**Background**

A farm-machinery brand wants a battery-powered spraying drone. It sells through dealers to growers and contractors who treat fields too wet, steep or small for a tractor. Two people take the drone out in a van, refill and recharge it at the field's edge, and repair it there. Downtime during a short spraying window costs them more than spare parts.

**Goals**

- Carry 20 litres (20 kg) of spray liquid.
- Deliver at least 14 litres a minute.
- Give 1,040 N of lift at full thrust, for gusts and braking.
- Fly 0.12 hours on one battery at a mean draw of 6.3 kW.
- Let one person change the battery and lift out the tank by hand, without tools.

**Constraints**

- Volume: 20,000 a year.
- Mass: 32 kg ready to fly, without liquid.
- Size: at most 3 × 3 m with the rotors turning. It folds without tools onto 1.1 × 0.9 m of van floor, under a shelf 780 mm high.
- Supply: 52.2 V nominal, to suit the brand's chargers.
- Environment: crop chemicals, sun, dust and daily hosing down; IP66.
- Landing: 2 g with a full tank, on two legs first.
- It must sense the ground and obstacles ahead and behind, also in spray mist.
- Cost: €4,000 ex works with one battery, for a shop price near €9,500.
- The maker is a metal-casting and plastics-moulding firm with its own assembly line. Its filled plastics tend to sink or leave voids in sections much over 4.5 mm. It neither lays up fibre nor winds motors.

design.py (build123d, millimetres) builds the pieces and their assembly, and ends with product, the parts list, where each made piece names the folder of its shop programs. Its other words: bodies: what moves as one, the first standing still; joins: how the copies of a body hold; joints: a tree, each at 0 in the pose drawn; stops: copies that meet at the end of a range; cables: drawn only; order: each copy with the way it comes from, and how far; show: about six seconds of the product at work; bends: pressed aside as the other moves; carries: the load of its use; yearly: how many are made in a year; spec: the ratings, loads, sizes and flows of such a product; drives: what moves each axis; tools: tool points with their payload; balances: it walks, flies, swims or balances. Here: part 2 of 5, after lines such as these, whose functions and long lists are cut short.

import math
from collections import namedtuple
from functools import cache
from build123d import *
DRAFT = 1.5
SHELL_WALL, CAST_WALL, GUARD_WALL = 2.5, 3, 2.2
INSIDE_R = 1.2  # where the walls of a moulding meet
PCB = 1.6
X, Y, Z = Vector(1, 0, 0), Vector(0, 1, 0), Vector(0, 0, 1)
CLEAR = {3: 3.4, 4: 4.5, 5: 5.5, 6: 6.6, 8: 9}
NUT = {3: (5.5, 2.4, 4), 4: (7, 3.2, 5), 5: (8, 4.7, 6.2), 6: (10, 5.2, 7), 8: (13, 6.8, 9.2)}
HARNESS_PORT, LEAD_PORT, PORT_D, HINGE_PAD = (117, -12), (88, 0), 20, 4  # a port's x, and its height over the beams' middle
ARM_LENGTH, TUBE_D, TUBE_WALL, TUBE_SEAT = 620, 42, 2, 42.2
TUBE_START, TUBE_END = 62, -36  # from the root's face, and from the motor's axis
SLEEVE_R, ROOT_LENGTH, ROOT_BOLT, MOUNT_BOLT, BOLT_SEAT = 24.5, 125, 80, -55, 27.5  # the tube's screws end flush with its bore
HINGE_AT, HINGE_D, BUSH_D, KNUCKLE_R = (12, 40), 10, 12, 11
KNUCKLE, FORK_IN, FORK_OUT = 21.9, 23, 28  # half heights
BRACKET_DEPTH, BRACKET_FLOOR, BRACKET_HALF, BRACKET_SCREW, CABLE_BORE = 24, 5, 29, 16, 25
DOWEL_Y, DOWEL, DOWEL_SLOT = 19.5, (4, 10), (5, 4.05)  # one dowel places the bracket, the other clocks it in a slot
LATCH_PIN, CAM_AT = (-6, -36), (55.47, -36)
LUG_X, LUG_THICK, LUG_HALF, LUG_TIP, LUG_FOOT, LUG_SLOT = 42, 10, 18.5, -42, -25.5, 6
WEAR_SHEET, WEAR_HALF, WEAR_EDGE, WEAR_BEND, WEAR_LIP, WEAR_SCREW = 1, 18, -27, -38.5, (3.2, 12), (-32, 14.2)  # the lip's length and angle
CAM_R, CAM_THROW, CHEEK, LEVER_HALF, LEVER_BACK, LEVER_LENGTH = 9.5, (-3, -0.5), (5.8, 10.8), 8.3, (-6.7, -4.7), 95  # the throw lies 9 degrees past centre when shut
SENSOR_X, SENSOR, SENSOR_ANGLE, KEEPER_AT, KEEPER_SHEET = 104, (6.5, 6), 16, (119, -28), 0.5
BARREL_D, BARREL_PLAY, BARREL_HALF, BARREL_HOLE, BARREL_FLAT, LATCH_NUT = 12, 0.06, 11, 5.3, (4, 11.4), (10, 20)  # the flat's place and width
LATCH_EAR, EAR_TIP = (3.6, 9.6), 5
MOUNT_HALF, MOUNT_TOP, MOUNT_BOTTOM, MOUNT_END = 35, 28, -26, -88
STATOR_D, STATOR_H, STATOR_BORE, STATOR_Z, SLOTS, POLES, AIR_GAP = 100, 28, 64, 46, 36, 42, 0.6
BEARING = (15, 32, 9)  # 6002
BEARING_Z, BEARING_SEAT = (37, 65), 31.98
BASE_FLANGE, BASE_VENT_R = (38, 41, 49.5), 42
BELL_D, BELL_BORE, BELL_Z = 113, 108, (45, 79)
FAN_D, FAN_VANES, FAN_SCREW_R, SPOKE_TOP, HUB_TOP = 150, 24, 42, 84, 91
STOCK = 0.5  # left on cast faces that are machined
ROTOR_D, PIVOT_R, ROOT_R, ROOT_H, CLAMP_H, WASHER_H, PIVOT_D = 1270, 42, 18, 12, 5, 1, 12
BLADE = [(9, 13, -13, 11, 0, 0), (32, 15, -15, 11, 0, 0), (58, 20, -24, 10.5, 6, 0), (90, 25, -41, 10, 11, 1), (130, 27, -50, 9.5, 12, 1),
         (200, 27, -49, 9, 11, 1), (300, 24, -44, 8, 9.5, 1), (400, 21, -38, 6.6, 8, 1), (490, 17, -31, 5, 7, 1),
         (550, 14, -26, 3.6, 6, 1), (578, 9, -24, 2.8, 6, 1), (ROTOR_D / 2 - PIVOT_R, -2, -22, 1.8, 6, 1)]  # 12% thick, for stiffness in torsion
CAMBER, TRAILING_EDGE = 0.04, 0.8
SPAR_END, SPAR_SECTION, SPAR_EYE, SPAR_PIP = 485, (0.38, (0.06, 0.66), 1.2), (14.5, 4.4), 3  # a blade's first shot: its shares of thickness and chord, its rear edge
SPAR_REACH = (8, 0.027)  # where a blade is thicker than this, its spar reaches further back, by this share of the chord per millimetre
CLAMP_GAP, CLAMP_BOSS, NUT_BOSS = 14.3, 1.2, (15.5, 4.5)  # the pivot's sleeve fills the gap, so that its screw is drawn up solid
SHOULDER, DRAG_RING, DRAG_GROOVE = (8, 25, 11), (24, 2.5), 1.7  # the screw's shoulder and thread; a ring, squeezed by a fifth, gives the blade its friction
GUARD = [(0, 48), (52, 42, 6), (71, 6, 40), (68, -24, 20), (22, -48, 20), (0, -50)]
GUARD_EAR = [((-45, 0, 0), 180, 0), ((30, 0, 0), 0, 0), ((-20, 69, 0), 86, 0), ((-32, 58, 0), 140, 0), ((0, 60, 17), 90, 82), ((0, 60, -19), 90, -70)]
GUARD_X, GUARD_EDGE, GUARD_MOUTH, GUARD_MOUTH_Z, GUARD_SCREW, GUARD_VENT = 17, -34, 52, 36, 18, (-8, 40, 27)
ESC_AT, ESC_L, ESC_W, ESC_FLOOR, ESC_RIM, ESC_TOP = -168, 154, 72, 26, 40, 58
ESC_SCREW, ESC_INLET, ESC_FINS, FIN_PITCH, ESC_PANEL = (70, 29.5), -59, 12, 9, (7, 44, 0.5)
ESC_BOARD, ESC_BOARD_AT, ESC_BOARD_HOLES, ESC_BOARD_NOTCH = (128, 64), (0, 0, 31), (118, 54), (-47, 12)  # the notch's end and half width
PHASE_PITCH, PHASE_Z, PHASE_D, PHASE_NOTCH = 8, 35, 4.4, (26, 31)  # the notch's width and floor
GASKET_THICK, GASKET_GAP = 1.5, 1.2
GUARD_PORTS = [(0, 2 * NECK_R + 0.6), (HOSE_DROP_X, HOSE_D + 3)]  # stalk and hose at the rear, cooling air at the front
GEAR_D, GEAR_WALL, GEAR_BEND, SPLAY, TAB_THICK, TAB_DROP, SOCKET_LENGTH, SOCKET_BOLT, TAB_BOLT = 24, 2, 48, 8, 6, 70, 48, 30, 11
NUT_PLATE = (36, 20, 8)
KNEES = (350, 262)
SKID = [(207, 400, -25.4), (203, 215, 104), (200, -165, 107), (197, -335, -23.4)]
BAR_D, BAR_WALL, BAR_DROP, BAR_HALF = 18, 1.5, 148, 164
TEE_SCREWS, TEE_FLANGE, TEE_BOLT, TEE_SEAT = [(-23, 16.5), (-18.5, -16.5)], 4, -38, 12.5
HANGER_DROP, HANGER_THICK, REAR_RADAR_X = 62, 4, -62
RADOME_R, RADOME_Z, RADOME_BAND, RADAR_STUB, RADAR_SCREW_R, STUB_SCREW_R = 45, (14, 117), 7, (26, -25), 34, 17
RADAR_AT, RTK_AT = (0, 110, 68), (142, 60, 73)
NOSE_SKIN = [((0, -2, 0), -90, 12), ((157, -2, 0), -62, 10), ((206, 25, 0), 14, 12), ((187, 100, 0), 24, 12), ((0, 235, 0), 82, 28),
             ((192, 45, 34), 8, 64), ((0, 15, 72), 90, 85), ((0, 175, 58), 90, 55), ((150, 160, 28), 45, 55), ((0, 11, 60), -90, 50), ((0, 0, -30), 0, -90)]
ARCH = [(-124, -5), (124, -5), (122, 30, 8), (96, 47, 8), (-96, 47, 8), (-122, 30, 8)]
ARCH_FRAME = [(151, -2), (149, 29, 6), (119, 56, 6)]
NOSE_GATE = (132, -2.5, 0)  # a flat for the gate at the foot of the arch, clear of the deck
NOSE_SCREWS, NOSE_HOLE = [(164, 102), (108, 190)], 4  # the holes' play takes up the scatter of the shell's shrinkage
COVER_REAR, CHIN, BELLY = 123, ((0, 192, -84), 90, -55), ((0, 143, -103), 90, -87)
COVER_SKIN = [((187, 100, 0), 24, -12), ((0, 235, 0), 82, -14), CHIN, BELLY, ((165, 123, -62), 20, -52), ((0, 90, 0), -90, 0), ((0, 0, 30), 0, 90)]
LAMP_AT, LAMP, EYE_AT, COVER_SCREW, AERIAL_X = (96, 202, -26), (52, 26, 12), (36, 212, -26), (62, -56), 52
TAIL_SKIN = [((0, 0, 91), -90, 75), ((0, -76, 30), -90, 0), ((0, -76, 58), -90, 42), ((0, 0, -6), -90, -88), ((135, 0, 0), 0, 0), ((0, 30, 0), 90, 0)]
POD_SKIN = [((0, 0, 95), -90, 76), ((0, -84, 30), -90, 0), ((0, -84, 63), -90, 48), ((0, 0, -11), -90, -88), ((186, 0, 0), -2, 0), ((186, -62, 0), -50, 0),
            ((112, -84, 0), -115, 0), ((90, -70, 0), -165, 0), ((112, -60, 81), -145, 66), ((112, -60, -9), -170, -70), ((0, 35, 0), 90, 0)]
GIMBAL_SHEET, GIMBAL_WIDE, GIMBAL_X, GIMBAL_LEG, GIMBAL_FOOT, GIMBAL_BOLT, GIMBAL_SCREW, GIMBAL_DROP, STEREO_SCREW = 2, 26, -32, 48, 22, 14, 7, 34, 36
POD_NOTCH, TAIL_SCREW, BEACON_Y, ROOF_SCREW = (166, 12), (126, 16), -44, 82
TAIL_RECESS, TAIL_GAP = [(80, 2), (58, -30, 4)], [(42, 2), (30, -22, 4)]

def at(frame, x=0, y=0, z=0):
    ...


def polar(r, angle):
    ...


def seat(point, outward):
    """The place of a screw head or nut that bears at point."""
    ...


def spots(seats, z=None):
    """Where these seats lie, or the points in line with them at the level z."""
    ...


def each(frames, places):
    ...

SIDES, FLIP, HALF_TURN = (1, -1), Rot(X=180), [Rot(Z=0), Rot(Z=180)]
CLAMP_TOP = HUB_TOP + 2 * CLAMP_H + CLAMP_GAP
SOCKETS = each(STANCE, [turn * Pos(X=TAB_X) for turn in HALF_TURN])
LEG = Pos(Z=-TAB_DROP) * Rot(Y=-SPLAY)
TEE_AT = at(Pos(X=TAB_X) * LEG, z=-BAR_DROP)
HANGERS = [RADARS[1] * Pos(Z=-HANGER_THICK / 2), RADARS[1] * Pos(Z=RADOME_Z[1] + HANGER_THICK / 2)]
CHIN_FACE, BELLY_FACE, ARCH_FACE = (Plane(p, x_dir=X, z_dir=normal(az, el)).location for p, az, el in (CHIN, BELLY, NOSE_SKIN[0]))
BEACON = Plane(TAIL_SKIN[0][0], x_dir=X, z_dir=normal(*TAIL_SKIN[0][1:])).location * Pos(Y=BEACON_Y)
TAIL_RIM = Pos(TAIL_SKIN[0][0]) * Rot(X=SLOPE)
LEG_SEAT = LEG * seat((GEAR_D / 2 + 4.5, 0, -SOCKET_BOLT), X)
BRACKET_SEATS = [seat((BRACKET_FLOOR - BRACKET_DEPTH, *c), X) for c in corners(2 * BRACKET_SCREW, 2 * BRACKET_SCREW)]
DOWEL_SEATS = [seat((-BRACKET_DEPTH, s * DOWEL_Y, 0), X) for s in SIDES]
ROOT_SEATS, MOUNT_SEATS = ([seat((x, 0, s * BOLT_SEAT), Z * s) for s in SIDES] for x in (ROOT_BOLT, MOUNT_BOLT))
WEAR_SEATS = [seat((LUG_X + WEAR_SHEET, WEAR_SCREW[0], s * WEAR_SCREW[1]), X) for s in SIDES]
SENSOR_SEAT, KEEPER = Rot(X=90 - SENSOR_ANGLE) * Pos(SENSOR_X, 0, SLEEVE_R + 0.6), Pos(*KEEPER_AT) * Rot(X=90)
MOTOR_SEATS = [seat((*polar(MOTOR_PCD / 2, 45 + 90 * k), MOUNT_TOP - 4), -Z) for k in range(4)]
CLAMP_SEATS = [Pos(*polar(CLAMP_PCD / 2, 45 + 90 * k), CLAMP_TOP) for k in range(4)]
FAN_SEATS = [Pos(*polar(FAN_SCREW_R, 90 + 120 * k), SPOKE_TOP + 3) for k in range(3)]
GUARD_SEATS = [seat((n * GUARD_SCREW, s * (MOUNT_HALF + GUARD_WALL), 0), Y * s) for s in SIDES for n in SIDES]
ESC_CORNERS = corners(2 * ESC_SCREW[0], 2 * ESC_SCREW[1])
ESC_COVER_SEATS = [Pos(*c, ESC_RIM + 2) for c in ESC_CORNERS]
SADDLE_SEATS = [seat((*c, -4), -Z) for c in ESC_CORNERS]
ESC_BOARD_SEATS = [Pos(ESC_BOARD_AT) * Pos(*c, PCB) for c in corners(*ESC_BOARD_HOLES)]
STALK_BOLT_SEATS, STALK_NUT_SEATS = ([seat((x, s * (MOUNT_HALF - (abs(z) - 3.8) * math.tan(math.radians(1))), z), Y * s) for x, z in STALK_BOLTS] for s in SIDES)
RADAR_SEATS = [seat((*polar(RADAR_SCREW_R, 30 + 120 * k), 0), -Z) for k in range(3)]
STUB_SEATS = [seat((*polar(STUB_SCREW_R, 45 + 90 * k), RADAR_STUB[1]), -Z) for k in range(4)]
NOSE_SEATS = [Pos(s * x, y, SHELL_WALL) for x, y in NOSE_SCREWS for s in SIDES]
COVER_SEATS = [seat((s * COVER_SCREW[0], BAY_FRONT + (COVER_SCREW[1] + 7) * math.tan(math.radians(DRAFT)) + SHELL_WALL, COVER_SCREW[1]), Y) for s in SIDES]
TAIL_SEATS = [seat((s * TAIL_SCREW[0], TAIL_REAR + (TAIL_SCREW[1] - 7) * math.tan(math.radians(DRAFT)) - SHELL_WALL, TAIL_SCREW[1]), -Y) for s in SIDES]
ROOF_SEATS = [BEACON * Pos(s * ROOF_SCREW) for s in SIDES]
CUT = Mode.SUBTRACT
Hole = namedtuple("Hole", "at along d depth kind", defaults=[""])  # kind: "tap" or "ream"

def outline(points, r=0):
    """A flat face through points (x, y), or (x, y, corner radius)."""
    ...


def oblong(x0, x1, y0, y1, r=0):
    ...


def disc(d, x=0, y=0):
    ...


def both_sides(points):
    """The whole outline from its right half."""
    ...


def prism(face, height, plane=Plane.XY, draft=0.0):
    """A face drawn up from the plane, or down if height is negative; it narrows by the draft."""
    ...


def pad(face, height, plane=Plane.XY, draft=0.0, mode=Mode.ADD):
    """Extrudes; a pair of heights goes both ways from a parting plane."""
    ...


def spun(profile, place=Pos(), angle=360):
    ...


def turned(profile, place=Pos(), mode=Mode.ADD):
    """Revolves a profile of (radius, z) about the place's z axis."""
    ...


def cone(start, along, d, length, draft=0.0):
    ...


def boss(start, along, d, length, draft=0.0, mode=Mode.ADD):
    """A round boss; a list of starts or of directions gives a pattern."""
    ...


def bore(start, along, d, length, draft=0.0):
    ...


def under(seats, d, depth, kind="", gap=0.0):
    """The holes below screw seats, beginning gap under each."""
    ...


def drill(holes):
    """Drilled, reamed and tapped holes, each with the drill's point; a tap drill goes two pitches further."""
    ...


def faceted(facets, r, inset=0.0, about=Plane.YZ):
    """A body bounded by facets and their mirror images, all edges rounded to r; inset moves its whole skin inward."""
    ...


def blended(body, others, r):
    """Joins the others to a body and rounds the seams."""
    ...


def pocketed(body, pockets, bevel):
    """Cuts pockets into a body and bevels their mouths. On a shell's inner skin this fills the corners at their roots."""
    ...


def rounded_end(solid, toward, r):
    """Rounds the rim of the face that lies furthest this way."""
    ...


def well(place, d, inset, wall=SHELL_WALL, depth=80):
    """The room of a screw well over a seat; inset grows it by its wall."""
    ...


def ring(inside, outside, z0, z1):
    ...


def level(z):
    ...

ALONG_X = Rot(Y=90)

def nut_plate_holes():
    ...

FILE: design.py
def make_nut_plate():
    """Spreads the pull of a socket's two bolts over the side beam's web."""
    with BuildPart() as part:
        Box(*NUT_PLATE, align=(Align.CENTER, Align.CENTER, Align.MIN))
        drill(nut_plate_holes())
    return part.part


def gear_path(side):
    """From the front socket down, along the raised skid and up into the rear socket."""
    front, rear = (SOCKETS[k] * LEG for k in (0, 2))
    points = [at(front, z=-9), at(front, z=-KNEES[0]), *map(Vector, SKID), at(rear, z=-KNEES[1]), at(rear, z=-9)]
    return [Vector(side * p.X, p.Y, p.Z) for p in points]


def gear_holes(side):
    return under(each(SOCKETS[side < 0::2], [LEG_SEAT]), CLEAR[5], GEAR_D + 2, gap=4)


def gear_loop(side):
    with BuildPart() as part:
        with BuildLine() as path:
            FilletPolyline(*gear_path(side), radius=GEAR_BEND)
        start, second = gear_path(side)[:2]
        with BuildSketch(Plane(start, z_dir=second - start)):
            Circle(GEAR_D / 2)
            Circle(GEAR_D / 2 - GEAR_WALL, mode=CUT)
        sweep(path=path.wire())
        drill(gear_holes(side))
    return part.part


def make_right_skid():
    return gear_loop(1)


def make_left_skid():
    return gear_loop(-1)


def crossbar_holes(rear):
    places = [s * (TEE_AT.X + TEE_BOLT) for s in SIDES] + [h.position.X for h in HANGERS if rear]
    return [Hole(Vector(x, -BAR_D / 2), Y, CLEAR[4], BAR_D + 1) for x in places]


def crossbar(rear):
    with BuildPart() as part:
        turned(ring(BAR_D - 2 * BAR_WALL, BAR_D, -BAR_HALF, BAR_HALF), ALONG_X)
        drill(crossbar_holes(rear))
    return part.part


def make_front_crossbar():
    return crossbar(False)


def make_rear_crossbar():
    return crossbar(True)


TEE_LEG, TEE_GAP = Rot(Z=SPLAY) * Rot(X=90), 0.3


def make_tee_clamp_a():
    with BuildPart() as part:
        turned([(0, -30), (GEAR_D / 2 + 3, -28), (GEAR_D / 2 + 3, 28), (0, 30)], TEE_LEG)
        turned([(0, -49), (BAR_D / 2 + 3, -48), (BAR_D / 2 + 3, 0), (0, 0)], ALONG_X)
        pad(outline([(-5, 26), (-22, 25, 4), (-42, 6), (-42, -6), (-17, -25, 4), (2, -26)]), TEE_FLANGE, draft=DRAFT)
        boss((TEE_BOLT, 0, 0), Z, 10, TEE_SEAT, 2)
        split(bisect_by=level(TEE_GAP))
        turned(ring(0, GEAR_D, -40, 40), TEE_LEG, CUT)
        bore((0, 0, 0), -X, BAR_D, 60)
        bore((TEE_BOLT, 0, 0), Z, CLEAR[4], 20)
        bore(TEE_SCREWS, Z, CLEAR[3], 20)
    return part.part


def make_tee_clamp_b():
    with BuildPart() as part:
        mirror(make_tee_clamp_a(), Plane.XY)
    return part.part


# ---------------------------------------------------------------- radars

HANGER_SEAT = seat((-13, HANGER_DROP, 0), -X)


def hanger_holes():
    return [Hole(Vector(0, HANGER_DROP, 7), -Z, BAR_D + 0.25, 15), *under([HANGER_SEAT], CLEAR[4], 28, gap=-0.5)]


def hanger(r, holes, as_cast):
    t = HANGER_THICK / 2
    with BuildPart() as part:
        pad(disc(2 * r), (t, -t), draft=DRAFT)
        pad(outline(both_sides([(r * 0.8, r * 0.5), (9, HANGER_DROP - 6)])), (t, -t), draft=DRAFT)
        pad(oblong(-13, 13, HANGER_DROP - 12.5, HANGER_DROP + 12.5, 9), (7, -7), draft=0.5)
        bore((0, HANGER_DROP), [Z, -Z], BAR_D - 0.6, 7, -1)
        for x, y, d in holes:
            bore((x, y, -t), Z, d, HANGER_THICK)
        if not as_cast:
            drill(hanger_holes())
    return part.part


def make_ring_hanger(as_cast=False):
    return hanger(RADOME_R - 1, [(0, 0, 2 * RADAR_STUB[0] + 0.6), *[(s.position.X, s.position.Y, CLEAR[3]) for s in RADAR_SEATS]], as_cast)


def make_strap_hanger(as_cast=False):
    return hanger(10, [(0, 0, CLEAR[4])], as_cast)


def make_radar_base():
    r, (stub, bottom), top = RADOME_R, RADAR_STUB, RADOME_Z[0]
    with BuildPart() as part:
        turned([(4.5, bottom), (stub - 0.8, bottom, 3), (stub, 0), (r - 1.9, 0), (r - 0.4, 1.5), (r, top), (r - 2.1, top), (r - 2.25, top + 4), (r - 4, top + 4), (r - 4.7, 4), (r - 5.7, 3),
                (stub - 2.4, 3), (stub - 3.3, bottom + 3.5), (stub - 4.3, bottom + 2.5), (4.5, bottom + 2.5)])
        bore(spots(RADAR_SEATS + STUB_SEATS), Z, CLEAR[3], 3)
    return part.part


def radome(hole, foot):
    r, (z0, z1) = RADOME_R, RADOME_Z
    with BuildPart() as part:
        turned([*foot, (r - 1.2, z1 - 6), (r - 1.7, z1 - 5.5), (r - 1.8, z1, 3), (hole / 2, z1), (hole / 2, z1 - 2), (r - 5, z1 - 2), (r - 3.8, z1 - 3.2), (r - 2, z0)])
    return part.part


def make_front_radome():
    return radome(0, [(RADOME_R, RADOME_Z[0])])


def make_rear_radome():
    r, z = RADOME_R, RADOME_Z[0]
    return radome(CLEAR[4], [(r + 0.8, z), (r + 0.6, z + RADOME_BAND), (r - 0.1, z + RADOME_BAND + 0.7)])


def make_radar_module():
    foot = RADAR_STUB[1] + SHELL_WALL
    with BuildPart() as part:
        turned([(0, -33), (4, -33), (4, foot), (21, foot), (21, 3), (38, 3), (38, 11), (8, 11), (8, RADOME_Z[1] - 2), (0, RADOME_Z[1] - 2)])
        pad(oblong(-36, 36, -10, 10, 2), 88, level(20))
        bore(spots(RADAR_SEATS, 3) + spots(STUB_SEATS, foot), Z, 3, 8)
        bore((0, 0, RADOME_Z[1] - 2), -Z, 4, 9)
    return part.part


# ---------------------------------------------------------------- covers

@cache
def nose_skin(inset=0.0):
    body, r = faceted(NOSE_SKIN, 7, inset), INSIDE_R if inset else 0
    posts = [cone(Vector(s * RTK_AT[0], *RTK_AT[1:]) - Z * inset, -Z, 38 - 2 * inset, 42, -4) for s in SIDES]
    pedestal = cone(Vector(RADAR_AT) - Z * inset, -Z, 2 * RADOME_R + 4 - 2 * inset, 22, -25)
    frame = [] if inset else [prism(outline(both_sides(ARCH_FRAME)), 1.5, ARCH_FACE * Pos(Z=-0.5))]
    body = blended(body, [rounded_end(stand, Z, r) for stand in (pedestal, *posts)], INSIDE_R + inset)
    return (pocketed(body, [well(s, 7, inset) for s in NOSE_SEATS], r) + frame).split(Plane.XY)


def make_nose_shell():
    with BuildPart() as part:
        add(nose_skin())
        add(nose_skin(SHELL_WALL), mode=CUT)
        pad(outline(ARCH), -15, Plane.XZ.offset(4), mode=CUT)
        split(bisect_by=Plane.XZ.offset(-NOSE_GATE[1]), keep=Keep.BOTTOM)
        bore(RADAR_AT, -Z, 2 * RADAR_STUB[0] + 0.6, 5)
        bore([Vector(RADAR_AT) + s.position for s in RADAR_SEATS], -Z, CLEAR[3], 5)
        bore([(s * RTK_AT[0], *RTK_AT[1:]) for s in SIDES], -Z, CLEAR[8], 5)
        bore(spots(NOSE_SEATS), -Z, NOSE_HOLE, 5)
    return part.part


def bulkhead_outline():
    """Closes the arch behind the battery socket; its leads pass the notch."""
    return outline(both_sides([(0, 19), (26, 19, 3), (26, 1), (131, 1), (129, 35, 4), (100, 54, 4)]))


def make_nose_bulkhead():
    with BuildPart() as part:
        pad(bulkhead_outline(), 1.5)
    return part.part


@cache
def cover_skin(inset=0.0):
    (w, h, _), pockets = LAMP, [well(s, 9, inset) for s in COVER_SEATS]
    gap = 1 + INSIDE_R + inset
    mouth = oblong(-w / 2 - gap, w / 2 + gap, -h / 2 - gap, h / 2 + gap, 8 + gap)
    for s in SIDES:
        lamp = prism(mouth, 40 + inset, Pos(s * LAMP_AT[0], LAMP_AT[1] + 40, LAMP_AT[2]) * Rot(X=90), 1)
        eye = well(seat((s * EYE_AT[0], *EYE_AT[1:]), Y), 20.4 + 2 * INSIDE_R, inset)
        pockets += [rounded_end(pocket, -Y, INSIDE_R + inset) for pocket in (lamp, eye)]
    return pocketed(faceted(COVER_SKIN, 7, inset), pockets, INSIDE_R if inset else 0).split(Plane.XZ.offset(-COVER_REAR), Keep.BOTTOM)


def front_cover_holes():
    return [*under([CHIN_FACE * Pos(s * STEREO_SCREW) for s in SIDES] + [BELLY_FACE * Pos(s * GIMBAL_BOLT) for s in SIDES], CLEAR[3], 3),
            *under([CHIN_FACE], 14, 3), *under([BELLY_FACE * Pos(s * AERIAL_X) for s in SIDES], CLEAR[6], 3)]


def make_front_cover(as_cast=False):
    with BuildPart() as part:
        add(cover_skin())
        add(cover_skin(SHELL_WALL), mode=CUT)
        split(bisect_by=level(-0.3), keep=Keep.BOTTOM)
        bore(spots(COVER_SEATS), -Y, CLEAR[4], 4)
        for x, y, z in (LAMP_AT, EYE_AT):
            bore([(s * x, y, z) for s in SIDES], -Y, CLEAR[6], 4)
        if not as_cast:
            drill(front_cover_holes())
    return part.part


@cache
def tail_skin(inset=0.0):
    pod = faceted(POD_SKIN, 7, inset, None)
    body = faceted(TAIL_SKIN, 6, inset).fuse(pod, pod.mirror(Plane.YZ))
    if not inset:
        body = body.cut(prism(outline(both_sides(TAIL_RECESS)), 5, TAIL_RIM * Pos(Z=-1)))
    return pocketed(body, [well(s, 9, inset) for s in TAIL_SEATS], INSIDE_R if inset else 0).split(Plane.XZ)


def rear_shell_holes():
    return under([BEACON], 11, 3) + under(ROOF_SEATS, CLEAR[3], 3)


def make_rear_shell(as_cast=False):
    x, z = POD_NOTCH
    reliefs = [prism(outline([(x, z, 4), (220, z), (220, 120), (x, 120)]), 110, Plane.XZ.offset(-5)),  # hinge and latch
               prism(outline([(x - 1, 5), (x - 1, -63), (220, 5)]), 20, level(-1)),  # corner of the frame
               prism(outline([(141, 5), (144, -16, 6), (178, -16, 6), (181, 5)]), 19, level(-20))]  # leg
    with BuildPart() as part:
        add(tail_skin())
        add(tail_skin(SHELL_WALL), mode=CUT)
        for relief in reliefs:
            add([relief, relief.mirror(Plane.YZ)], mode=CUT)
        pad(outline(both_sides(TAIL_GAP)), -6, TAIL_RIM, mode=CUT)
        bore(spots(TAIL_SEATS), Y, CLEAR[4], 4)
        if not as_cast:
            drill(rear_shell_holes())
    return part.part


def make_compass():
    with BuildPart() as part:
        pad(oblong(-GEAR_D / 2 - 8, -6, -7, 7, 3), 32, level(-16))
        bore((0, 0, -16), Z, GEAR_D, 32)
    return part.part


def leg_tie(d):
    """Holds a lead of this diameter against the inside of a leg."""
    with BuildPart() as part:
        for more, mode in ((1.2, Mode.ADD), (0, CUT)):
            r, (c, s) = GEAR_D / 2 + more, polar(1, math.degrees(math.acos((GEAR_D - d) / (GEAR_D + d))))
            pad(disc(2 * r) + outline([(0, 0), (-r * c, r * s), (-r / c, 0, d / 2 + more), (-r * c, -r * s)]), 3.6, mode=mode)
        pad(oblong(-2.5, 2.5, GEAR_D / 2 + 0.6, GEAR_D / 2 + 4.6), 5, Rot(Z=-45) * Pos(Z=-0.7))
    return part.part


def make_status_lamp():
    with BuildPart() as part:
        pad(oblong(-23, 23, -11, 11, 3), 1.5)
    return part.part


def make_satellite_antenna():
    with BuildPart() as part:
        turned([(0, -13), (4, -13), (4, 0), (15.5, 0), (14.5, 27, 3), (0, 27)])
    return part.part


def make_radio_antenna():
    with BuildPart() as part:
        turned([(0, -10), (3, -10), (3, 0), (6, 0), (6, 14), (5, 16), (4, 90, 3), (0, 90)])
    return part.part


def make_headlamp():
    w, h, t = LAMP
    with BuildPart() as part:
        pad(oblong(-w / 2, w / 2, -h / 2, h / 2, 8), t)
        boss((0, 0, 0), -Z, 6, 11)
        bore([(s * 12, 0, t) for s in SIDES], -Z, 19, 6, 40)
    return part.part


def make_vision_camera():
    with BuildPart() as part:
        turned([(0, -11), (3, -11), (3, 0), (10, 0), (10, 11), (8, 11), (5, 8), (0, 9)])
    return part.part


def make_stereo_bar():
    with BuildPart() as part:
        pad(oblong(-75, 75, -13, 13, 12), 18)
        bore([(s * 62, 0, 18) for s in SIDES], -Z, 18, 3, 45)
        bore([(s * STEREO_SCREW, 0, 0) for s in SIDES], Z, 3, 7)
    return part.part


def make_camera_bracket():
    t, x = GIMBAL_SHEET, GIMBAL_X
    with BuildPart() as part:
        pad(outline([(GIMBAL_FOOT, 0), (GIMBAL_FOOT, t), (x + t, t, t), (x + t, GIMBAL_LEG), (x, GIMBAL_LEG), (x, 0, 2 * t)]), GIMBAL_WIDE, Plane.XZ.offset(-GIMBAL_WIDE / 2))
        bore([(s * GIMBAL_BOLT, 0, 0) for s in SIDES], Z, CLEAR[3], t)
        bore([(x, s * GIMBAL_SCREW, GIMBAL_DROP) for s in SIDES], X, CLEAR[3], t)
    return part.part


def make_gimbal_motor():
    with BuildPart() as part:
        boss((0, 0, GIMBAL_X + GIMBAL_SHEET), Z, 28, 13)
        bore((0, 0, -17), -Z, 6.1, 10)
        bore([(0, s * GIMBAL_SCREW, GIMBAL_X + GIMBAL_SHEET) for s in SIDES], Z, 3, 7)
    return part.part


def make_pilot_camera():
    """The tilting half of the gimbal unit."""
    with BuildPart() as part:
        turned([(0, -27), (3, -27), (3, -16.5), (13, -16.5), (13, -14), (0, -14)])
        pad(oblong(-14, 14, -14, 16, 5), 30, level(-14))
        boss((0, -14, 1), -Y, 22, 10)
        bore((0, -24, 1), Y, 17, 2, 45)
    return part.part


# ---------------------------------------------------------------- arm hinge and latch

def hinge_bracket_holes():
    return [Hole(Vector(*HINGE_AT, FORK_OUT), -Z, HINGE_D, 2 * FORK_OUT + 2, "ream"), Hole(Vector(*LATCH_PIN, 10), -Z, LATCH_NUT[0], 22, "ream"),
            *under([DOWEL_SEATS[0] * FLIP], DOWEL[0], BRACKET_FLOOR + 2, "ream")]


def make_hinge_bracket(as_cast=False):
    """A cup whose rim is the stop face; its top and bottom walls run on as the fork."""
    base, h, (px, py), r = Plane.YZ.offset(-BRACKET_DEPTH), BRACKET_HALF, HINGE_AT, KNUCKLE_R
    fork = prism(outline([(-30, 14), (-1, 14), (-1, py - r - 1), (px + r, py - r, r - 1), (px + r, py + r, r - 1), (-30, py + r + 2)]), 80, level(-40))
    ear = prism(outline([(-30, -25), (-1, -25), (-1, -28), (EAR_TIP, -28.6, 3), (EAR_TIP, -44), (-30, -44)]), 80, level(-40))
    with BuildPart() as part:
        pad(oblong(-h + 1, h - 1, -h, h, 8), BRACKET_DEPTH, base, 1)
        for s in SIDES:
            add(prism(oblong(0, 70, *sorted((s * (FORK_IN - 1.1), s * (h + 0.2)))), 50, base, 1) & fork)
            add(prism(oblong(-60, 0, *sorted((s * (LATCH_EAR[0] - 0.5), s * (LATCH_EAR[1] + 0.5)))), 50, base, 1) & ear)
        pad(oblong(-46, -41.7, -LATCH_EAR[1] - 0.5, LATCH_EAR[1] + 0.5), BRACKET_DEPTH + EAR_TIP, base, 1)  # stops the swinging bolt
        pad(oblong(26, py + r, -FORK_IN, FORK_IN), CAST_WALL, base, DRAFT)
        pad(oblong(-23.5, 23.5, -21.8, 21.8, 5), BRACKET_FLOOR - BRACKET_DEPTH, Plane.YZ, DRAFT, CUT)
        bore((-BRACKET_DEPTH, 0, 0), X, CABLE_BORE, BRACKET_FLOOR, -3)
        bore(spots(BRACKET_SEATS), -X, CLEAR[5] + 0.3, BRACKET_FLOOR, 2)
        if not as_cast:
            for z0, z1 in ((-FORK_IN, FORK_IN), (FORK_OUT, 35), (-35, -FORK_OUT)):
                pad(oblong(0.5, 30, 20, 60), z1 - z0, level(z0), mode=CUT)
            with BuildSketch(base), Locations((-DOWEL_Y, 0)):
                SlotOverall(*DOWEL_SLOT)
            extrude(amount=BRACKET_FLOOR, mode=CUT)
            drill(hinge_bracket_holes())
    return part.part


def arm_root_holes():
    return [Hole(Vector(*HINGE_AT, KNUCKLE), -Z, BUSH_D, 2 * KNUCKLE + 2, "ream"), *under(ROOT_SEATS, 5, 8.5, "tap"), *under(WEAR_SEATS, 3, 6.5, "tap", WEAR_SHEET),
            *under([KEEPER], 3, 8.5, "tap"), *under([SENSOR_SEAT], SENSOR[0] + 0.1, 6, gap=-0.5)]


def socket_core(floor, mouth, as_cast):
    """The seat of an arm tube as (radius, station), with its lead-in; as cast it tapers."""
    r, out = TUBE_SEAT / 2, math.copysign(1, mouth - floor)
    wall = [(r - 1.2, floor), (r - 0.2, mouth - out * 1.2)] if as_cast else [(r, floor), (r, mouth - out)]
    return [*wall, (r + 1, mouth), (0, mouth)]


def root_core(as_cast):
    return [(0, 0), (21, 0), (19.8, TUBE_START - 4), (18, TUBE_START - 3), (18.2, TUBE_START), *socket_core(TUBE_START, ROOT_LENGTH, as_cast)]


def make_arm_root(as_cast=False):
    (px, py), r = HINGE_AT, SLEEVE_R
    with BuildPart() as part:
        turned([(0, 0), (r + 1.5, 0), (r + 1.5, 7), (r - 0.5, 9), (r - 0.5, 56), (r, 58), (r, 96), (r + 1, 97), (r + 1, ROOT_LENGTH), (0, ROOT_LENGTH)], ALONG_X)
        flange = prism(outline([(0, -30), (5, -30), (6, 0), (5, 30), (0, 30)]), 60, Plane.XZ.offset(-30))
        add(flange & prism(outline(both_sides([(26.5, -27, 11), (27, 0), (26.5, 27, 11)])), 10, Plane.YZ))
        pad(disc(2 * KNUCKLE_R - 0.6, px, py), (KNUCKLE, -KNUCKLE), draft=1)
        pad(oblong(px - 3, px + 4, 10, py - 6), (KNUCKLE - 1, 1 - KNUCKLE), draft=1)
        pad(outline([(px, 20), (75, 20), (75, 23), (px + 4, py + 8)]), (2.5, -2.5), draft=DRAFT)
        pad(oblong(LUG_X - LUG_THICK, LUG_X + STOCK, LUG_TIP, -12), (LUG_HALF, -LUG_HALF), draft=0.75)
        bore([(LUG_X - LUG_THICK / 2, WEAR_SCREW[0] + s * 5) for s in SIDES], [Z, -Z], 3, LUG_HALF, -DRAFT)  # they core the lug, along its neutral plane
        boss(KEEPER.position, Y, 8, 6)
        boss((ROOT_BOLT, 0, 0), [Z, -Z], 13, BOLT_SEAT, 2)
        bore(HINGE_AT, [Z, -Z], BUSH_D - 2, KNUCKLE, -DRAFT)
        turned(root_core(as_cast), ALONG_X, CUT)
        if not as_cast:
            pad(oblong(LUG_X - 12, LUG_X + 5, -50, CAM_AT[1] + 3), (LUG_SLOT / 2, -LUG_SLOT / 2), mode=CUT)
            pad(oblong(LUG_X, LUG_X + 5, -50, LUG_FOOT), (25, -25), mode=CUT)
            drill(arm_root_holes())
    return part.part


PIN_HEAD, PIN_THREAD, PIN_D = (16, 4), 13, HINGE_D - 0.04


def make_hinge_pin():
    r, shank, (head, high) = PIN_D / 2, 2 * FORK_OUT, PIN_HEAD
    with BuildPart() as part:
        turned([(0, high), (head / 2, high, 0.8), (head / 2, 0), (r, 0), (r, 1 - shank), (4, -shank), (4, 0.6 - shank - PIN_THREAD), (3.4, -shank - PIN_THREAD), (0, -shank - PIN_THREAD)])
        pad(hexagon(5), -3, level(high), mode=CUT)
    return part.part


def make_hinge_bush():
    with BuildPart() as part:
        turned([(HINGE_D / 2, 1), (9, 1), (9, 0), (BUSH_D / 2 + 0.03, 0), (BUSH_D / 2 + 0.03, -10.5), (BUSH_D / 2 - 0.4, -11), (HINGE_D / 2, -11)])
    return part.part


def make_latch_nut():
    """The barrel nut on which the latch bolt swings."""
    d, length = LATCH_NUT
    with BuildPart() as part:
        turned(ring(0, d - BARREL_PLAY, -length / 2, length / 2))
        bore((0, 0, 0), [X, -X], 5, d)
    return part.part


def make_latch_barrel():
    """The lever's pivot. The latch spring bears on its flat, and the bolt's shank keeps the barrel from turning with the lever."""
    x, wide = BARREL_FLAT
    with BuildPart() as part:
        turned(ring(0, BARREL_D - BARREL_PLAY, -BARREL_HALF, BARREL_HALF))
        pad(oblong(x, BARREL_D, -BARREL_D, BARREL_D), wide, level(-wide / 2), mode=CUT)
        bore((x, 0, 0), -X, BARREL_HOLE, BARREL_D)
    return part.part


def latch_lever_holes(stock=0.0):
    return [Hole(Vector(0, 0, CHEEK[1] + 0.5), -Z, BARREL_D - 2 * stock, 2 * CHEEK[1] + 3)]


def lever_channel():
    return prism(oblong(-15, LEVER_LENGTH + 5, -CHEEK[0], CHEEK[0]), -20, Plane.XZ.offset(-LEVER_BACK[1]), -1)


def make_latch_lever(as_cast=False):
    """A channel, along which bolt and key go in. Its two feet rest on the root's collar, one of them over the latch sensor."""
    (back, floor), end, middle, x = LEVER_BACK, LEVER_LENGTH, CAM_THROW[1], SENSOR_X - CAM_AT[0]
    foot = -CAM_AT[1] - math.sqrt((SLEEVE_R + 1) ** 2 - (CHEEK[0] + 0.3) ** 2)
    plan = [(-15, CHEEK[1]), (9, CHEEK[1], 10), (20, LEVER_HALF, 10), (end + 5, LEVER_HALF)]
    with BuildSketch() as cheek:
        with Locations(CAM_THROW):
            Circle(CAM_R)
        add(outline([(-2, -9.9), (14, back), (end - 0.3, back, 2), (end, middle), (x + 10, 1.5), (x + 6, foot), (x - 6, foot), (x - 10, 3), (26, 3.5), (-2, 8.9)]))
    with BuildPart() as part:
        pad(outline(plan + [(u, -v, *r) for u, v, *r in reversed(plan)]), (12.5, -12.5), Plane.XZ.offset(-middle), 1)
        pad(cheek.face(), 30, level(-15), mode=Mode.INTERSECT)
        add(lever_channel(), mode=CUT)
        pad(oblong(-15, 12, -CHEEK[0], CHEEK[0]), 10, Plane.XZ.offset(-floor), -1, CUT)
        if not as_cast:
            drill(latch_lever_holes())
    return part.part


def make_wear_plate():
    """The cam slides on it, behind a lip that keeps the latch from swinging out."""
    t, (lip, angle) = WEAR_SHEET, WEAR_LIP
    dy, dx = polar(lip, angle)
    du, dv = polar(t, angle)
    corner = t * math.tan(math.radians(angle / 2))
    tip = (LUG_X + t + dx, WEAR_BEND - dy)
    with BuildPart() as part:
        pad(outline([(LUG_X, WEAR_EDGE), (LUG_X + t, WEAR_EDGE), (LUG_X + t, WEAR_BEND, 2 * t), tip, (tip[0] - du, tip[1] - dv), (LUG_X, WEAR_BEND - corner, 3 * t)]), 2 * WEAR_HALF, level(-WEAR_HALF))
        pad(oblong(-50, CAM_AT[1] + 3, -LUG_SLOT / 2, LUG_SLOT / 2, 1), 5, Plane.YZ.offset(LUG_X - 1), mode=CUT)
        bore(spots(WEAR_SEATS), -X, CLEAR[3], t)
    return part.part

def make_latch_keeper():
    """The safety catch: its two legs snap over the shut lever's back."""
    t, back = KEEPER_SHEET, KEEPER_AT[1] - CAM_AT[1] - LEVER_BACK[0]
    leg = [(LEVER_HALF + 1, t), (LEVER_HALF, back), (LEVER_HALF - 1.2, back + 1.2), (LEVER_HALF + 0.8, back + 4.5)]
    with BuildPart() as part:
        pad(outline(both_sides([*leg, *[(y + t, z) for y, z in leg[:0:-1]], (leg[0][0] + t, 0)])), 8, Plane.YZ.offset(-4))
        bore((0, 0, 0), Z, CLEAR[3], t)
    return part.part


def make_mouth_liner():
    """The leads bend over its lip when the arm is folded."""
    with BuildPart() as part:
        turned([(20.93, 0), (20.68, 12), (19.9, 12), (18, 0), (18.1, -2.5, 1.8), (20.9, -2.5, 0.8)])
    return part.part


GROMMET_WALL, GROMMET_FLANGE, GROMMET_TAIL = 1.2, (31, 1.5), 7


def make_hinge_grommet():
    """Lines the bore through bracket and frame. A tie draws its tail onto the leads, so that folding doesn't pull at their plugs."""
    r, (flange, high), z = CABLE_BORE / 2, GROMMET_FLANGE, -BRACKET_FLOOR - CAST_WALL - HINGE_PAD
    with BuildPart() as part:
        turned([(r - GROMMET_WALL, GROMMET_TAIL), (r, GROMMET_TAIL), (r, high), (flange / 2, high), (flange / 2, 0), (r, 0), (r, z), (r + 0.6, z), (r - 0.2, z - 1.5), (r - GROMMET_WALL, z - 1.5)])
    return part.part


def make_cable_tie():
    with BuildPart() as part:
        turned(ring(CABLE_BORE, CABLE_BORE + 2.4, 0, 3.6))
        pad(oblong(-2.5, 2.5, CABLE_BORE / 2 + 0.6, CABLE_BORE / 2 + 4.6), 5, level(-0.7))
    return part.part


def make_latch_sensor():
    with BuildPart() as part:
        boss((0, 0, 0), -Z, *SENSOR)
    return part.part


def arm_tube(arm):
    root = Pos(X=-ARM_LENGTH) * Rot(X=arm.hand * (arm.cant + arm.lean))
    with BuildPart() as part:
        turned(ring(TUBE_D - 2 * TUBE_WALL, TUBE_D, TUBE_START - ARM_LENGTH, TUBE_END), ALONG_X)
        drill([*under(each([root], ROOT_SEATS) + MOUNT_SEATS, 5.1, 10), *under([root * SENSOR_SEAT], SENSOR[0] + 0.5, 8)])  # the screws clock root and mount to a quarter degree
        bore((ESC_AT + ESC_INLET, 0, 0), Y, 20, 30)
    return part.part


# ---------------------------------------------------------------- motor and rotor

def motor_mount_holes():
    return [*under(MOUNT_SEATS, 5, 8.5, "tap"), *under(GUARD_SEATS, 3, 6, "tap", GUARD_WALL),
            *under(STALK_BOLT_SEATS + STALK_NUT_SEATS, CLEAR[4], 6, gap=-0.5)]


def mount_room():
    half = MOUNT_HALF - 3.4
    return prism(oblong(-half, half, -half, half, 7), MOUNT_TOP - 4 - MOUNT_BOTTOM + 1, level(MOUNT_BOTTOM - 1), 1.3)


def mount_core(as_cast):
    return [(0, -28), (17.8, -28), (18.2, TUBE_END), *socket_core(TUBE_END, MOUNT_END, as_cast)]


def make_motor_mount(as_cast=False):
    h = MOUNT_HALF
    with BuildPart() as part:
        pad(oblong(-h, h, -h, h, 10), (MOUNT_TOP, MOUNT_BOTTOM - 1), draft=1)
        boss((MOUNT_END, 0, 0), X, 2 * SLEEVE_R, -MOUNT_END - h + 3)
        boss((MOUNT_BOLT, 0, 0), [Z, -Z], 13, BOLT_SEAT, 2)
        pad(outline([(-h + 2, -29), (-h + 2, 29), (-78, 23), (-78, -23)]), (2, -2), draft=DRAFT)
        boss((0, 0, MOUNT_TOP), Z, 54, 1.5, 10)  # pilot of the stator base
        add(mount_room(), mode=CUT)
        bore((0, 0, MOUNT_TOP - 4), Z, 42, 6, -3)
        bore(spots(MOTOR_SEATS), Z, CLEAR[5], 4, -2)
        turned(mount_core(as_cast), ALONG_X, CUT)
        if not as_cast:
            drill(motor_mount_holes())
    return part.part


def stator_base_holes():
    return under(MOTOR_SEATS, 5, 9.3, "tap", 4)


def bearing_bores(as_cast):
    r, (low, high), w = BEARING_SEAT / 2, BEARING_Z, BEARING[2]
    if as_cast:
        return [(0, low), (r - 0.3, low), (r - 0.7, low + w - 0.3), (14, low + w - 0.3), (13.6, (low + w + high) / 2), (14, high + 0.3), (r - 0.7, high + 0.3), (r - 0.3, high + w), (0, high + w)]
    return [(0, low), (r + 0.5, low), (r, low + 0.5), (r, low + w), (14, low + w), (13.6, (low + w + high) / 2), (14, high), (r, high), (r, high + w - 0.5), (r + 0.5, high + w), (0, high + w)]


def make_stator_base(as_cast=False):
    (z0, z1, rim), top, r = BASE_FLANGE, STATOR_Z + STATOR_H, STATOR_BORE / 2 - 0.02
    stator_seat = [(r + 0.8, STATOR_Z), (r + 0.3, top)] if as_cast else [(r, STATOR_Z), (r, top - 0.5), (r - 0.5, top)]
    with BuildPart() as part:
        turned([(0, BEARING_Z[0]), (19.5, BEARING_Z[0]), (20, z0), (27, z0), (27.3, MOUNT_TOP), (30.5, MOUNT_TOP), (31, z0), (rim, z0), (rim - 0.1, z1), (34.2, z1), (34, STATOR_Z),
                *stator_seat, (29.5, top), (28.6, z1 + 1), (27.6, z1), (20.9, z1), (19.9, z1 + 1), (19, top), (0, top)])
        with PolarLocations(0, 4):
            pad(oblong(18, 31, -1.7, 1.7), 26, level(z1), 1)
        boss(spots(MOTOR_SEATS, z0), -Z, 10.5, z0 - MOUNT_TOP, 2)
        bore(spots(MOTOR_SEATS, MOUNT_TOP), Z, 3.8, 10, 2)
        with PolarLocations(BASE_VENT_R, 4):  # air and the phase leads
            pad(oblong(-4.5, 4, -13, 13, 4), z0 - z1, level(z1), 2, CUT)
        turned(bearing_bores(as_cast), mode=CUT)
        if not as_cast:
            drill(stator_base_holes())
    return part.part


def make_stator():
    # A stack of laminations 0.2 thick, drawn as one
    with BuildPart() as part:
        with BuildSketch(level(STATOR_Z)):
            Circle(STATOR_D / 2)
            Circle(STATOR_BORE / 2, mode=CUT)
            with PolarLocations(0, SLOTS):
                Polygon((36.5, -1.5), (48, -2.5), (50.5, -0.6), (50.5, 0.6), (48, 2.5), (36.5, 1.5), align=None, mode=CUT)
        extrude(amount=STATOR_H)
    return part.part


def make_winding():
    with BuildPart() as part:
        with BuildSketch(level(STATOR_Z)):
            with PolarLocations(0, SLOTS):
                Polygon((37, -1.3), (47.5, -2.2), (47.5, 2.2), (37, 1.3), align=None)
        extrude(amount=STATOR_H)
        for z in (STATOR_Z - 3.5, STATOR_Z + STATOR_H):
            turned(ring(72, 96, z, z + 3.5))
    return part.part


def make_magnet_ring():
    with BuildPart() as part:
        turned(ring(STATOR_D + 2 * AIR_GAP, BELL_BORE - 0.1, STATOR_Z, STATOR_Z + STATOR_H))
        with BuildSketch(level(STATOR_Z + 1)):
            with PolarLocations(52, POLES):
                Rectangle(6, 1.2)
        extrude(amount=STATOR_H, mode=CUT)
    return part.part


def make_bell_ring():
    (z0, z1), r, R = BELL_Z, BELL_BORE / 2, BELL_D / 2
    with BuildPart() as part:
        turned([(r, z0), (R, z0), (R, z1 - 0.5), (R - 0.5, z1), (r + 0.5, z1), (r, z1 - 0.5)])
    return part.part


def rotor_hub_holes():
    return [*under(CLAMP_SEATS, 5, 14, "tap", CLAMP_TOP - HUB_TOP), *under(FAN_SEATS, 3, 7, "tap", 3)]


SPIGOT_D, SPIGOT_H = BELL_BORE - 0.06, 4  # bonded with retaining compound


def make_rotor_hub(as_cast=False):
    z, low, stock = BELL_Z[1], BEARING_Z[1] + BEARING[2], STOCK * as_cast
    r = SPIGOT_D / 2
    spigot = [(r + stock - 0.2, z - SPIGOT_H), (r + stock, z)] if as_cast else [(r - 0.5, z - SPIGOT_H), (r, z - SPIGOT_H + 0.5), (r, z)]
    with BuildPart() as part:
        turned([(0, low), (10, low), (10.3, z), (25, z), (24.8, SPOKE_TOP), (11.8, SPOKE_TOP), (11.5, HUB_TOP), (0, HUB_TOP)])
        turned([(50.5, z), (50.8, z - SPIGOT_H), *spigot, (FAN_D / 2, z), (FAN_D / 2 - 0.1, z + 2), (50.6, z + 2)])
        with PolarLocations(0, 6, 30):
            pad(oblong(22, 55, -4.5, 4.5), SPOKE_TOP - z, level(z), 3)
        boss(spots(CLAMP_SEATS, z), Z, 10.5, HUB_TOP - z, 2)
        bore(spots(CLAMP_SEATS, HUB_TOP), -Z, 3.9, HUB_TOP - z, 1.5)
        bore((0, 0, low), Z, BEARING[0] - 2.8 * stock, HUB_TOP - low, -DRAFT * as_cast)
        if not as_cast:
            drill(rotor_hub_holes())
    return part.part


FAN_TOP, FAN_WALL = [(25.5, 90.5), (FAN_D / 2, 87.5)], 1.8


def make_fan_cover():
    """With the hub's rim it makes the radial fan that draws air up through the winding."""
    (r0, z0), (r1, z1), t = *FAN_TOP, FAN_WALL
    with BuildPart() as part:
        with PolarLocations(0, FAN_VANES):
            pad(oblong(59, r1 - 0.6, -0.8, 0.8), BELL_Z[1] + 2 - z1, level(z1), DRAFT)
        turned([(r0, z0), (r0, z0 - t), (r1, z1 - t), (r1, z1)])
        boss([at(s, z=-3) for s in FAN_SEATS], Z, 9, 4.5, -2)
        bore(spots(FAN_SEATS), Z, 6.2, 5, -2)
        bore(spots(FAN_SEATS), -Z, CLEAR[3], 3)
        bore([(s * PIVOT_R, 0, z0) for s in SIDES], -Z, NUT_BOSS[0] + 0.7, 4, -2)
    return part.part


SHAFT_HEAD, SHAFT_PRESS, SHAFT_END, SHAFT_THREAD = (19, 3), BEARING[0] + 0.04, BEARING_Z[0] + 0.2, 13


def make_motor_shaft():
    r, p, (head, high), step = BEARING[0] / 2, SHAFT_PRESS / 2, SHAFT_HEAD, BEARING_Z[1] + BEARING[2]
    with BuildPart() as part:
        turned([(0, SHAFT_END), (r - 0.5, SHAFT_END), (r, SHAFT_END + 0.5), (r, step), (p, step + 1), (p, HUB_TOP), (head / 2, HUB_TOP), (head / 2, HUB_TOP + high), (0, HUB_TOP + high)])
        drill([Hole(Vector(0, 0, SHAFT_END), Z, 6, SHAFT_THREAD, "tap")])
    return part.part


def clamp_outline():
    tip = PIVOT_R + ROOT_R + 1
    return outline([(-tip, -17, 16), (0, -27, 40), (tip, -17, 16), (tip, 17, 16), (0, 27, 40), (-tip, 17, 16)])


def pivot_holes(top):
    return [Hole(Vector(s * PIVOT_R, 0, top), -Z, SHOULDER[0], top + 2, "ream") for s in SIDES]


def make_lower_clamp(as_cast=False):
    """A hexagon pocket holds each pivot's nut, so that a blade is changed from above."""
    with BuildPart() as part:
        pad(clamp_outline(), -CLAMP_H, level(CLAMP_H), 3)
        bore((0, 0, CLAMP_H), -Z, SHAFT_HEAD[0] + 0.1, CLAMP_H, -2)
        bore(spots(CLAMP_SEATS, CLAMP_H), -Z, CLEAR[5], CLAMP_H, -2)
        with PolarLocations(PIVOT_R, 2):
            boss((0, 0, 0), -Z, *NUT_BOSS, DRAFT)
            pad(hexagon(NUT[6][0] + 0.2), -NUT_BOSS[1], draft=-DRAFT, mode=CUT)
        if not as_cast:
            drill(pivot_holes(CLAMP_H))
    return part.part


def make_upper_clamp(as_cast=False):
    inside, outside = DRAG_RING[0] / 2 - 0.5, DRAG_RING[0] / 2 + DRAG_RING[1] + 0.5
    with BuildPart() as part:
        pad(clamp_outline(), CLAMP_H, draft=6)
        with PolarLocations(PIVOT_R, 2):
            boss((0, 0, CLAMP_H), Z, 32, CLAMP_BOSS, 45)
            turned([(inside, 0), (outside, 0), (outside - 0.1, DRAG_GROOVE), (inside + 0.1, DRAG_GROOVE)], mode=CUT)
        for s in SIDES:
            pad(oblong(-19, 19, *sorted((s * 16.5, s * 21)), 1.5), -CLAMP_GAP, draft=DRAFT)
        boss(spots(CLAMP_SEATS, 0), -Z, 11.5, CLAMP_GAP, DRAFT)
        bore(spots(CLAMP_SEATS, 0), [Z, -Z], CLEAR[5] - 0.1, CLAMP_GAP, -DRAFT)
        if not as_cast:
            drill(pivot_holes(CLAMP_H + CLAMP_BOSS))
    return part.part


def aerofoil(row, hand, side, share=1, chord=(0, 1), edge=TRAILING_EDGE):
    """Points from the leading to the trailing edge; side 1 is the upper face, -1 the lower, 0 the camber line."""
    x, lead, trail, thick, pitch, z = row
    points = []
    for k in range(9):
        u = (k / 8) ** 2
        half = 1.54 * (share * thick - 0.2) * math.sqrt(u) * (1 - u) ** 1.5 + edge / 2 * u  # thickest at a quarter of the chord, where the lift acts
        v = chord[0] + (chord[1] - chord[0]) * u
        y = lead + (trail - lead) * v
        camber = 4 * CAMBER * min(pitch / 6, 1) * (lead - trail) * v * (1 - v)
        points.append(Vector(x, hand * y, z + y * math.tan(math.radians(pitch)) + camber + side * half))
    return points


def blade_loft(hand, shares=lambda row: ()):
    sections = []
    for row in BLADE:
        upper, lower = (aerofoil(row, hand, side, *shares(row)) for side in SIDES)
        sections.append(Wire([Edge.make_spline(upper[::-1] + lower[1:], parameters=list(range(17))), Edge.make_line(lower[-1], upper[-1])]))
    return Solid.make_loft(sections)


def spar_shares(row):
    """The spar reaches back to where the whole section is only 4.5 thick, so that the skin behind it stays sound."""
    (share, (front, rear), edge), (thick, reach) = SPAR_SECTION, SPAR_REACH
    return share, (front, rear + reach * max(row[3] - thick, 0)), edge


def spar_loft(hand):
    return blade_loft(hand, spar_shares).split(Plane.YZ.offset(SPAR_END), Keep.BOTTOM)


def blade_root(r, h):
    turned([(0, -h / 2), (r - 0.2, -h / 2), (r, 0), (r - 0.2, h / 2), (0, h / 2)], Rot(Z=180))
    split(bisect_by=Plane.YZ.offset(0.15 - r))  # flat for the gate


def spar_pips(hand):
    """They centre the spar in the second mould."""
    return [cone(aerofoil(row, hand, 0)[4] - Z * ROOT_H, Z, SPAR_PIP, 2 * ROOT_H) for row in BLADE[4:8]]


@cache
def bare_spar(hand):
    with BuildPart() as part:
        blade_root(*SPAR_EYE)
        add(spar_loft(hand))
    return part.part


def spar(hand):
    with BuildPart() as part:
        add(bare_spar(hand))
        add([pip & blade_loft(hand) for pip in spar_pips(hand)])
        bore((0, 0, -ROOT_H / 2), Z, PIVOT_D + 0.2, ROOT_H)
    return part.part


def make_spar_ccw():
    return spar(1)


def make_spar_cw():
    return spar(-1)


def whole_blade(hand):
    with BuildPart() as part:
        blade_root(ROOT_R, ROOT_H)
        add(blade_loft(hand))
        bore((0, 0, -ROOT_H / 2), Z, PIVOT_D + 0.2, ROOT_H)
    return part.part


def blade(hand):
    """Moulded over its spar in the same nylon: the section is solid, yet neither shot is thick enough to sink or leave voids."""
    with BuildPart() as part:
        add(whole_blade(hand))
        add(bare_spar(hand), mode=CUT)
        add(spar_pips(hand), mode=CUT)
    return part.part


def make_blade_ccw():
    return blade(1)


def make_blade_cw():
    return blade(-1)


@cache
def guard_skin(inset=0.0):
    whole = outline(both_sides(GUARD))
    section = Face(whole.outer_wire().offset_2d(-inset)) if inset else whole
    body = spun(section.split(Plane.YZ), Pos(X=GUARD_X) * Rot(Z=-90)).fuse(faceted(GUARD_EAR, 4, inset, Plane.XZ))
    if not inset:  # the seam round its waist
        r = whole.intersect(Axis.X).edges()[0].length / 2
        body = body.cut(spun([(r - 0.6, 0), (r + 1, 1.6), (r + 1, -1.6)], Pos(X=GUARD_X) * Rot(Z=-1), 90))
    return body.cut(*[well(s, 7, inset, GUARD_WALL) for s in GUARD_SEATS[:2]]).split(Plane.XZ, Keep.BOTTOM)


@cache
def make_guard_left():
    with BuildPart() as part:
        add(guard_skin())
        add(guard_skin(GUARD_WALL), mode=CUT)
        split(bisect_by=Plane.YZ.offset(GUARD_EDGE))
        bore((0, 0, GUARD_MOUTH_Z), Z, 2 * GUARD_MOUTH, 30)
        for z0, z1 in ((MOUNT_BOTTOM - 3, -7), (7, 50)):  # round the mount's corner
            pad(oblong(-45, -10, z0, z1, 3), -MOUNT_HALF - 1, Plane.XZ, 1, CUT)
        for x, d in GUARD_PORTS:
            bore((x, 0, -40), -Z, d, 20)
        bore(GUARD_VENT, Y, 6, 30, 1)
        bore(spots(GUARD_SEATS[:2]), -Y, CLEAR[3], GUARD_WALL)
    return part.part


def make_guard_right():
    with BuildPart() as part:
        mirror(make_guard_left(), Plane.XZ)
    return part.part


# ---------------------------------------------------------------- speed controller

def controller_case_holes():
    return [*under(ESC_COVER_SEATS, 3, 8, "tap", 2), *under(SADDLE_SEATS, 3, 8, "tap", 4), *under(ESC_BOARD_SEATS, 3, 7.5, "tap", PCB)]


def phase_ways():
    return [cone((ESC_L / 2 - 8, k * PHASE_PITCH, PHASE_Z), X, PHASE_D, 16) for k in (-1, 0, 1)]


def make_controller_case(as_cast=False):
    x, y, floor = ESC_L / 2, ESC_W / 2, level(ESC_FLOOR)
    with BuildPart() as part:
        pad(oblong(-x, x, -y, y, 6.5), ESC_RIM - ESC_FLOOR, floor, DRAFT)
        pad(oblong(2.6 - x, x - 2.6, 2.6 - y, y - 2.6, 10), ESC_FLOOR + 2.5 - ESC_RIM, level(ESC_RIM), 2, CUT)
        with Locations((9, 0)), GridLocations(FIN_PITCH, 0, ESC_FINS, 1):
            pad(oblong(-1.3, 1.3, 0.3 - y, y - 0.3), -15, floor, DRAFT)
        boss([(*c, ESC_FLOOR) for c in ESC_CORNERS], Z, 10.4, ESC_RIM - ESC_FLOOR, DRAFT)
        split(bisect_by=level(ESC_RIM - GASKET_GAP), keep=Keep.BOTTOM)
        boss([(*c, ESC_RIM) for c in ESC_CORNERS], -Z, 6.2, GASKET_GAP)  # the cover stops here, with the gasket squeezed by a fifth
        pad(oblong(x - 6, x + 3, -PHASE_NOTCH[0] / 2, PHASE_NOTCH[0] / 2), PHASE_NOTCH[1] - ESC_RIM, level(ESC_RIM), 4, CUT)
        boss([(*c, ESC_FLOOR) for c in ESC_CORNERS], -Z, 7.4, ESC_FLOOR, 1.2)
        bore([(*c, ESC_RIM) for c in ESC_CORNERS], -Z, 2.5, 7.5, 1)
        boss(spots(ESC_BOARD_SEATS, ESC_FLOOR), Z, 7, ESC_BOARD_AT[2] - ESC_FLOOR, 3)
        boss(spots(ESC_BOARD_SEATS, ESC_FLOOR), -Z, 7, 7, 3)
        boss((ESC_INLET, 0, ESC_FLOOR), -Z, 26, 9, 3)
        bore((ESC_INLET, 0, ESC_FLOOR), Z, 20, 3, -20)
        bore((ESC_INLET, 0, ESC_FLOOR), -Z, 20, 10, -3)
        bore((-x, 0, 0), X, TUBE_D, ESC_L)
        if not as_cast:
            drill(controller_case_holes())
    return part.part


def make_controller_gasket():
    """Its block fills the case's notch. It is threaded on the phase leads before their lugs are crimped, and stays with the motor."""
    x, (wide, floor), z = ESC_L / 2, PHASE_NOTCH, ESC_RIM - GASKET_GAP
    with BuildPart() as part:
        with BuildSketch(level(z)):
            RectangleRounded(ESC_L - 0.8, ESC_W - 0.8, 6)
            RectangleRounded(ESC_L - 5.6, ESC_W - 5.6, 12, mode=CUT)
            with Locations(ESC_CORNERS):
                Circle(4.8)
                Circle(3.1, mode=CUT)
        extrude(amount=GASKET_THICK)
        pad(oblong(x - 4.5, x + 1, -wide / 2 - 0.3, wide / 2 + 0.3), floor - 0.3 - z - GASKET_THICK, level(z + GASKET_THICK), 4)
        add(phase_ways(), mode=CUT)
    return part.part
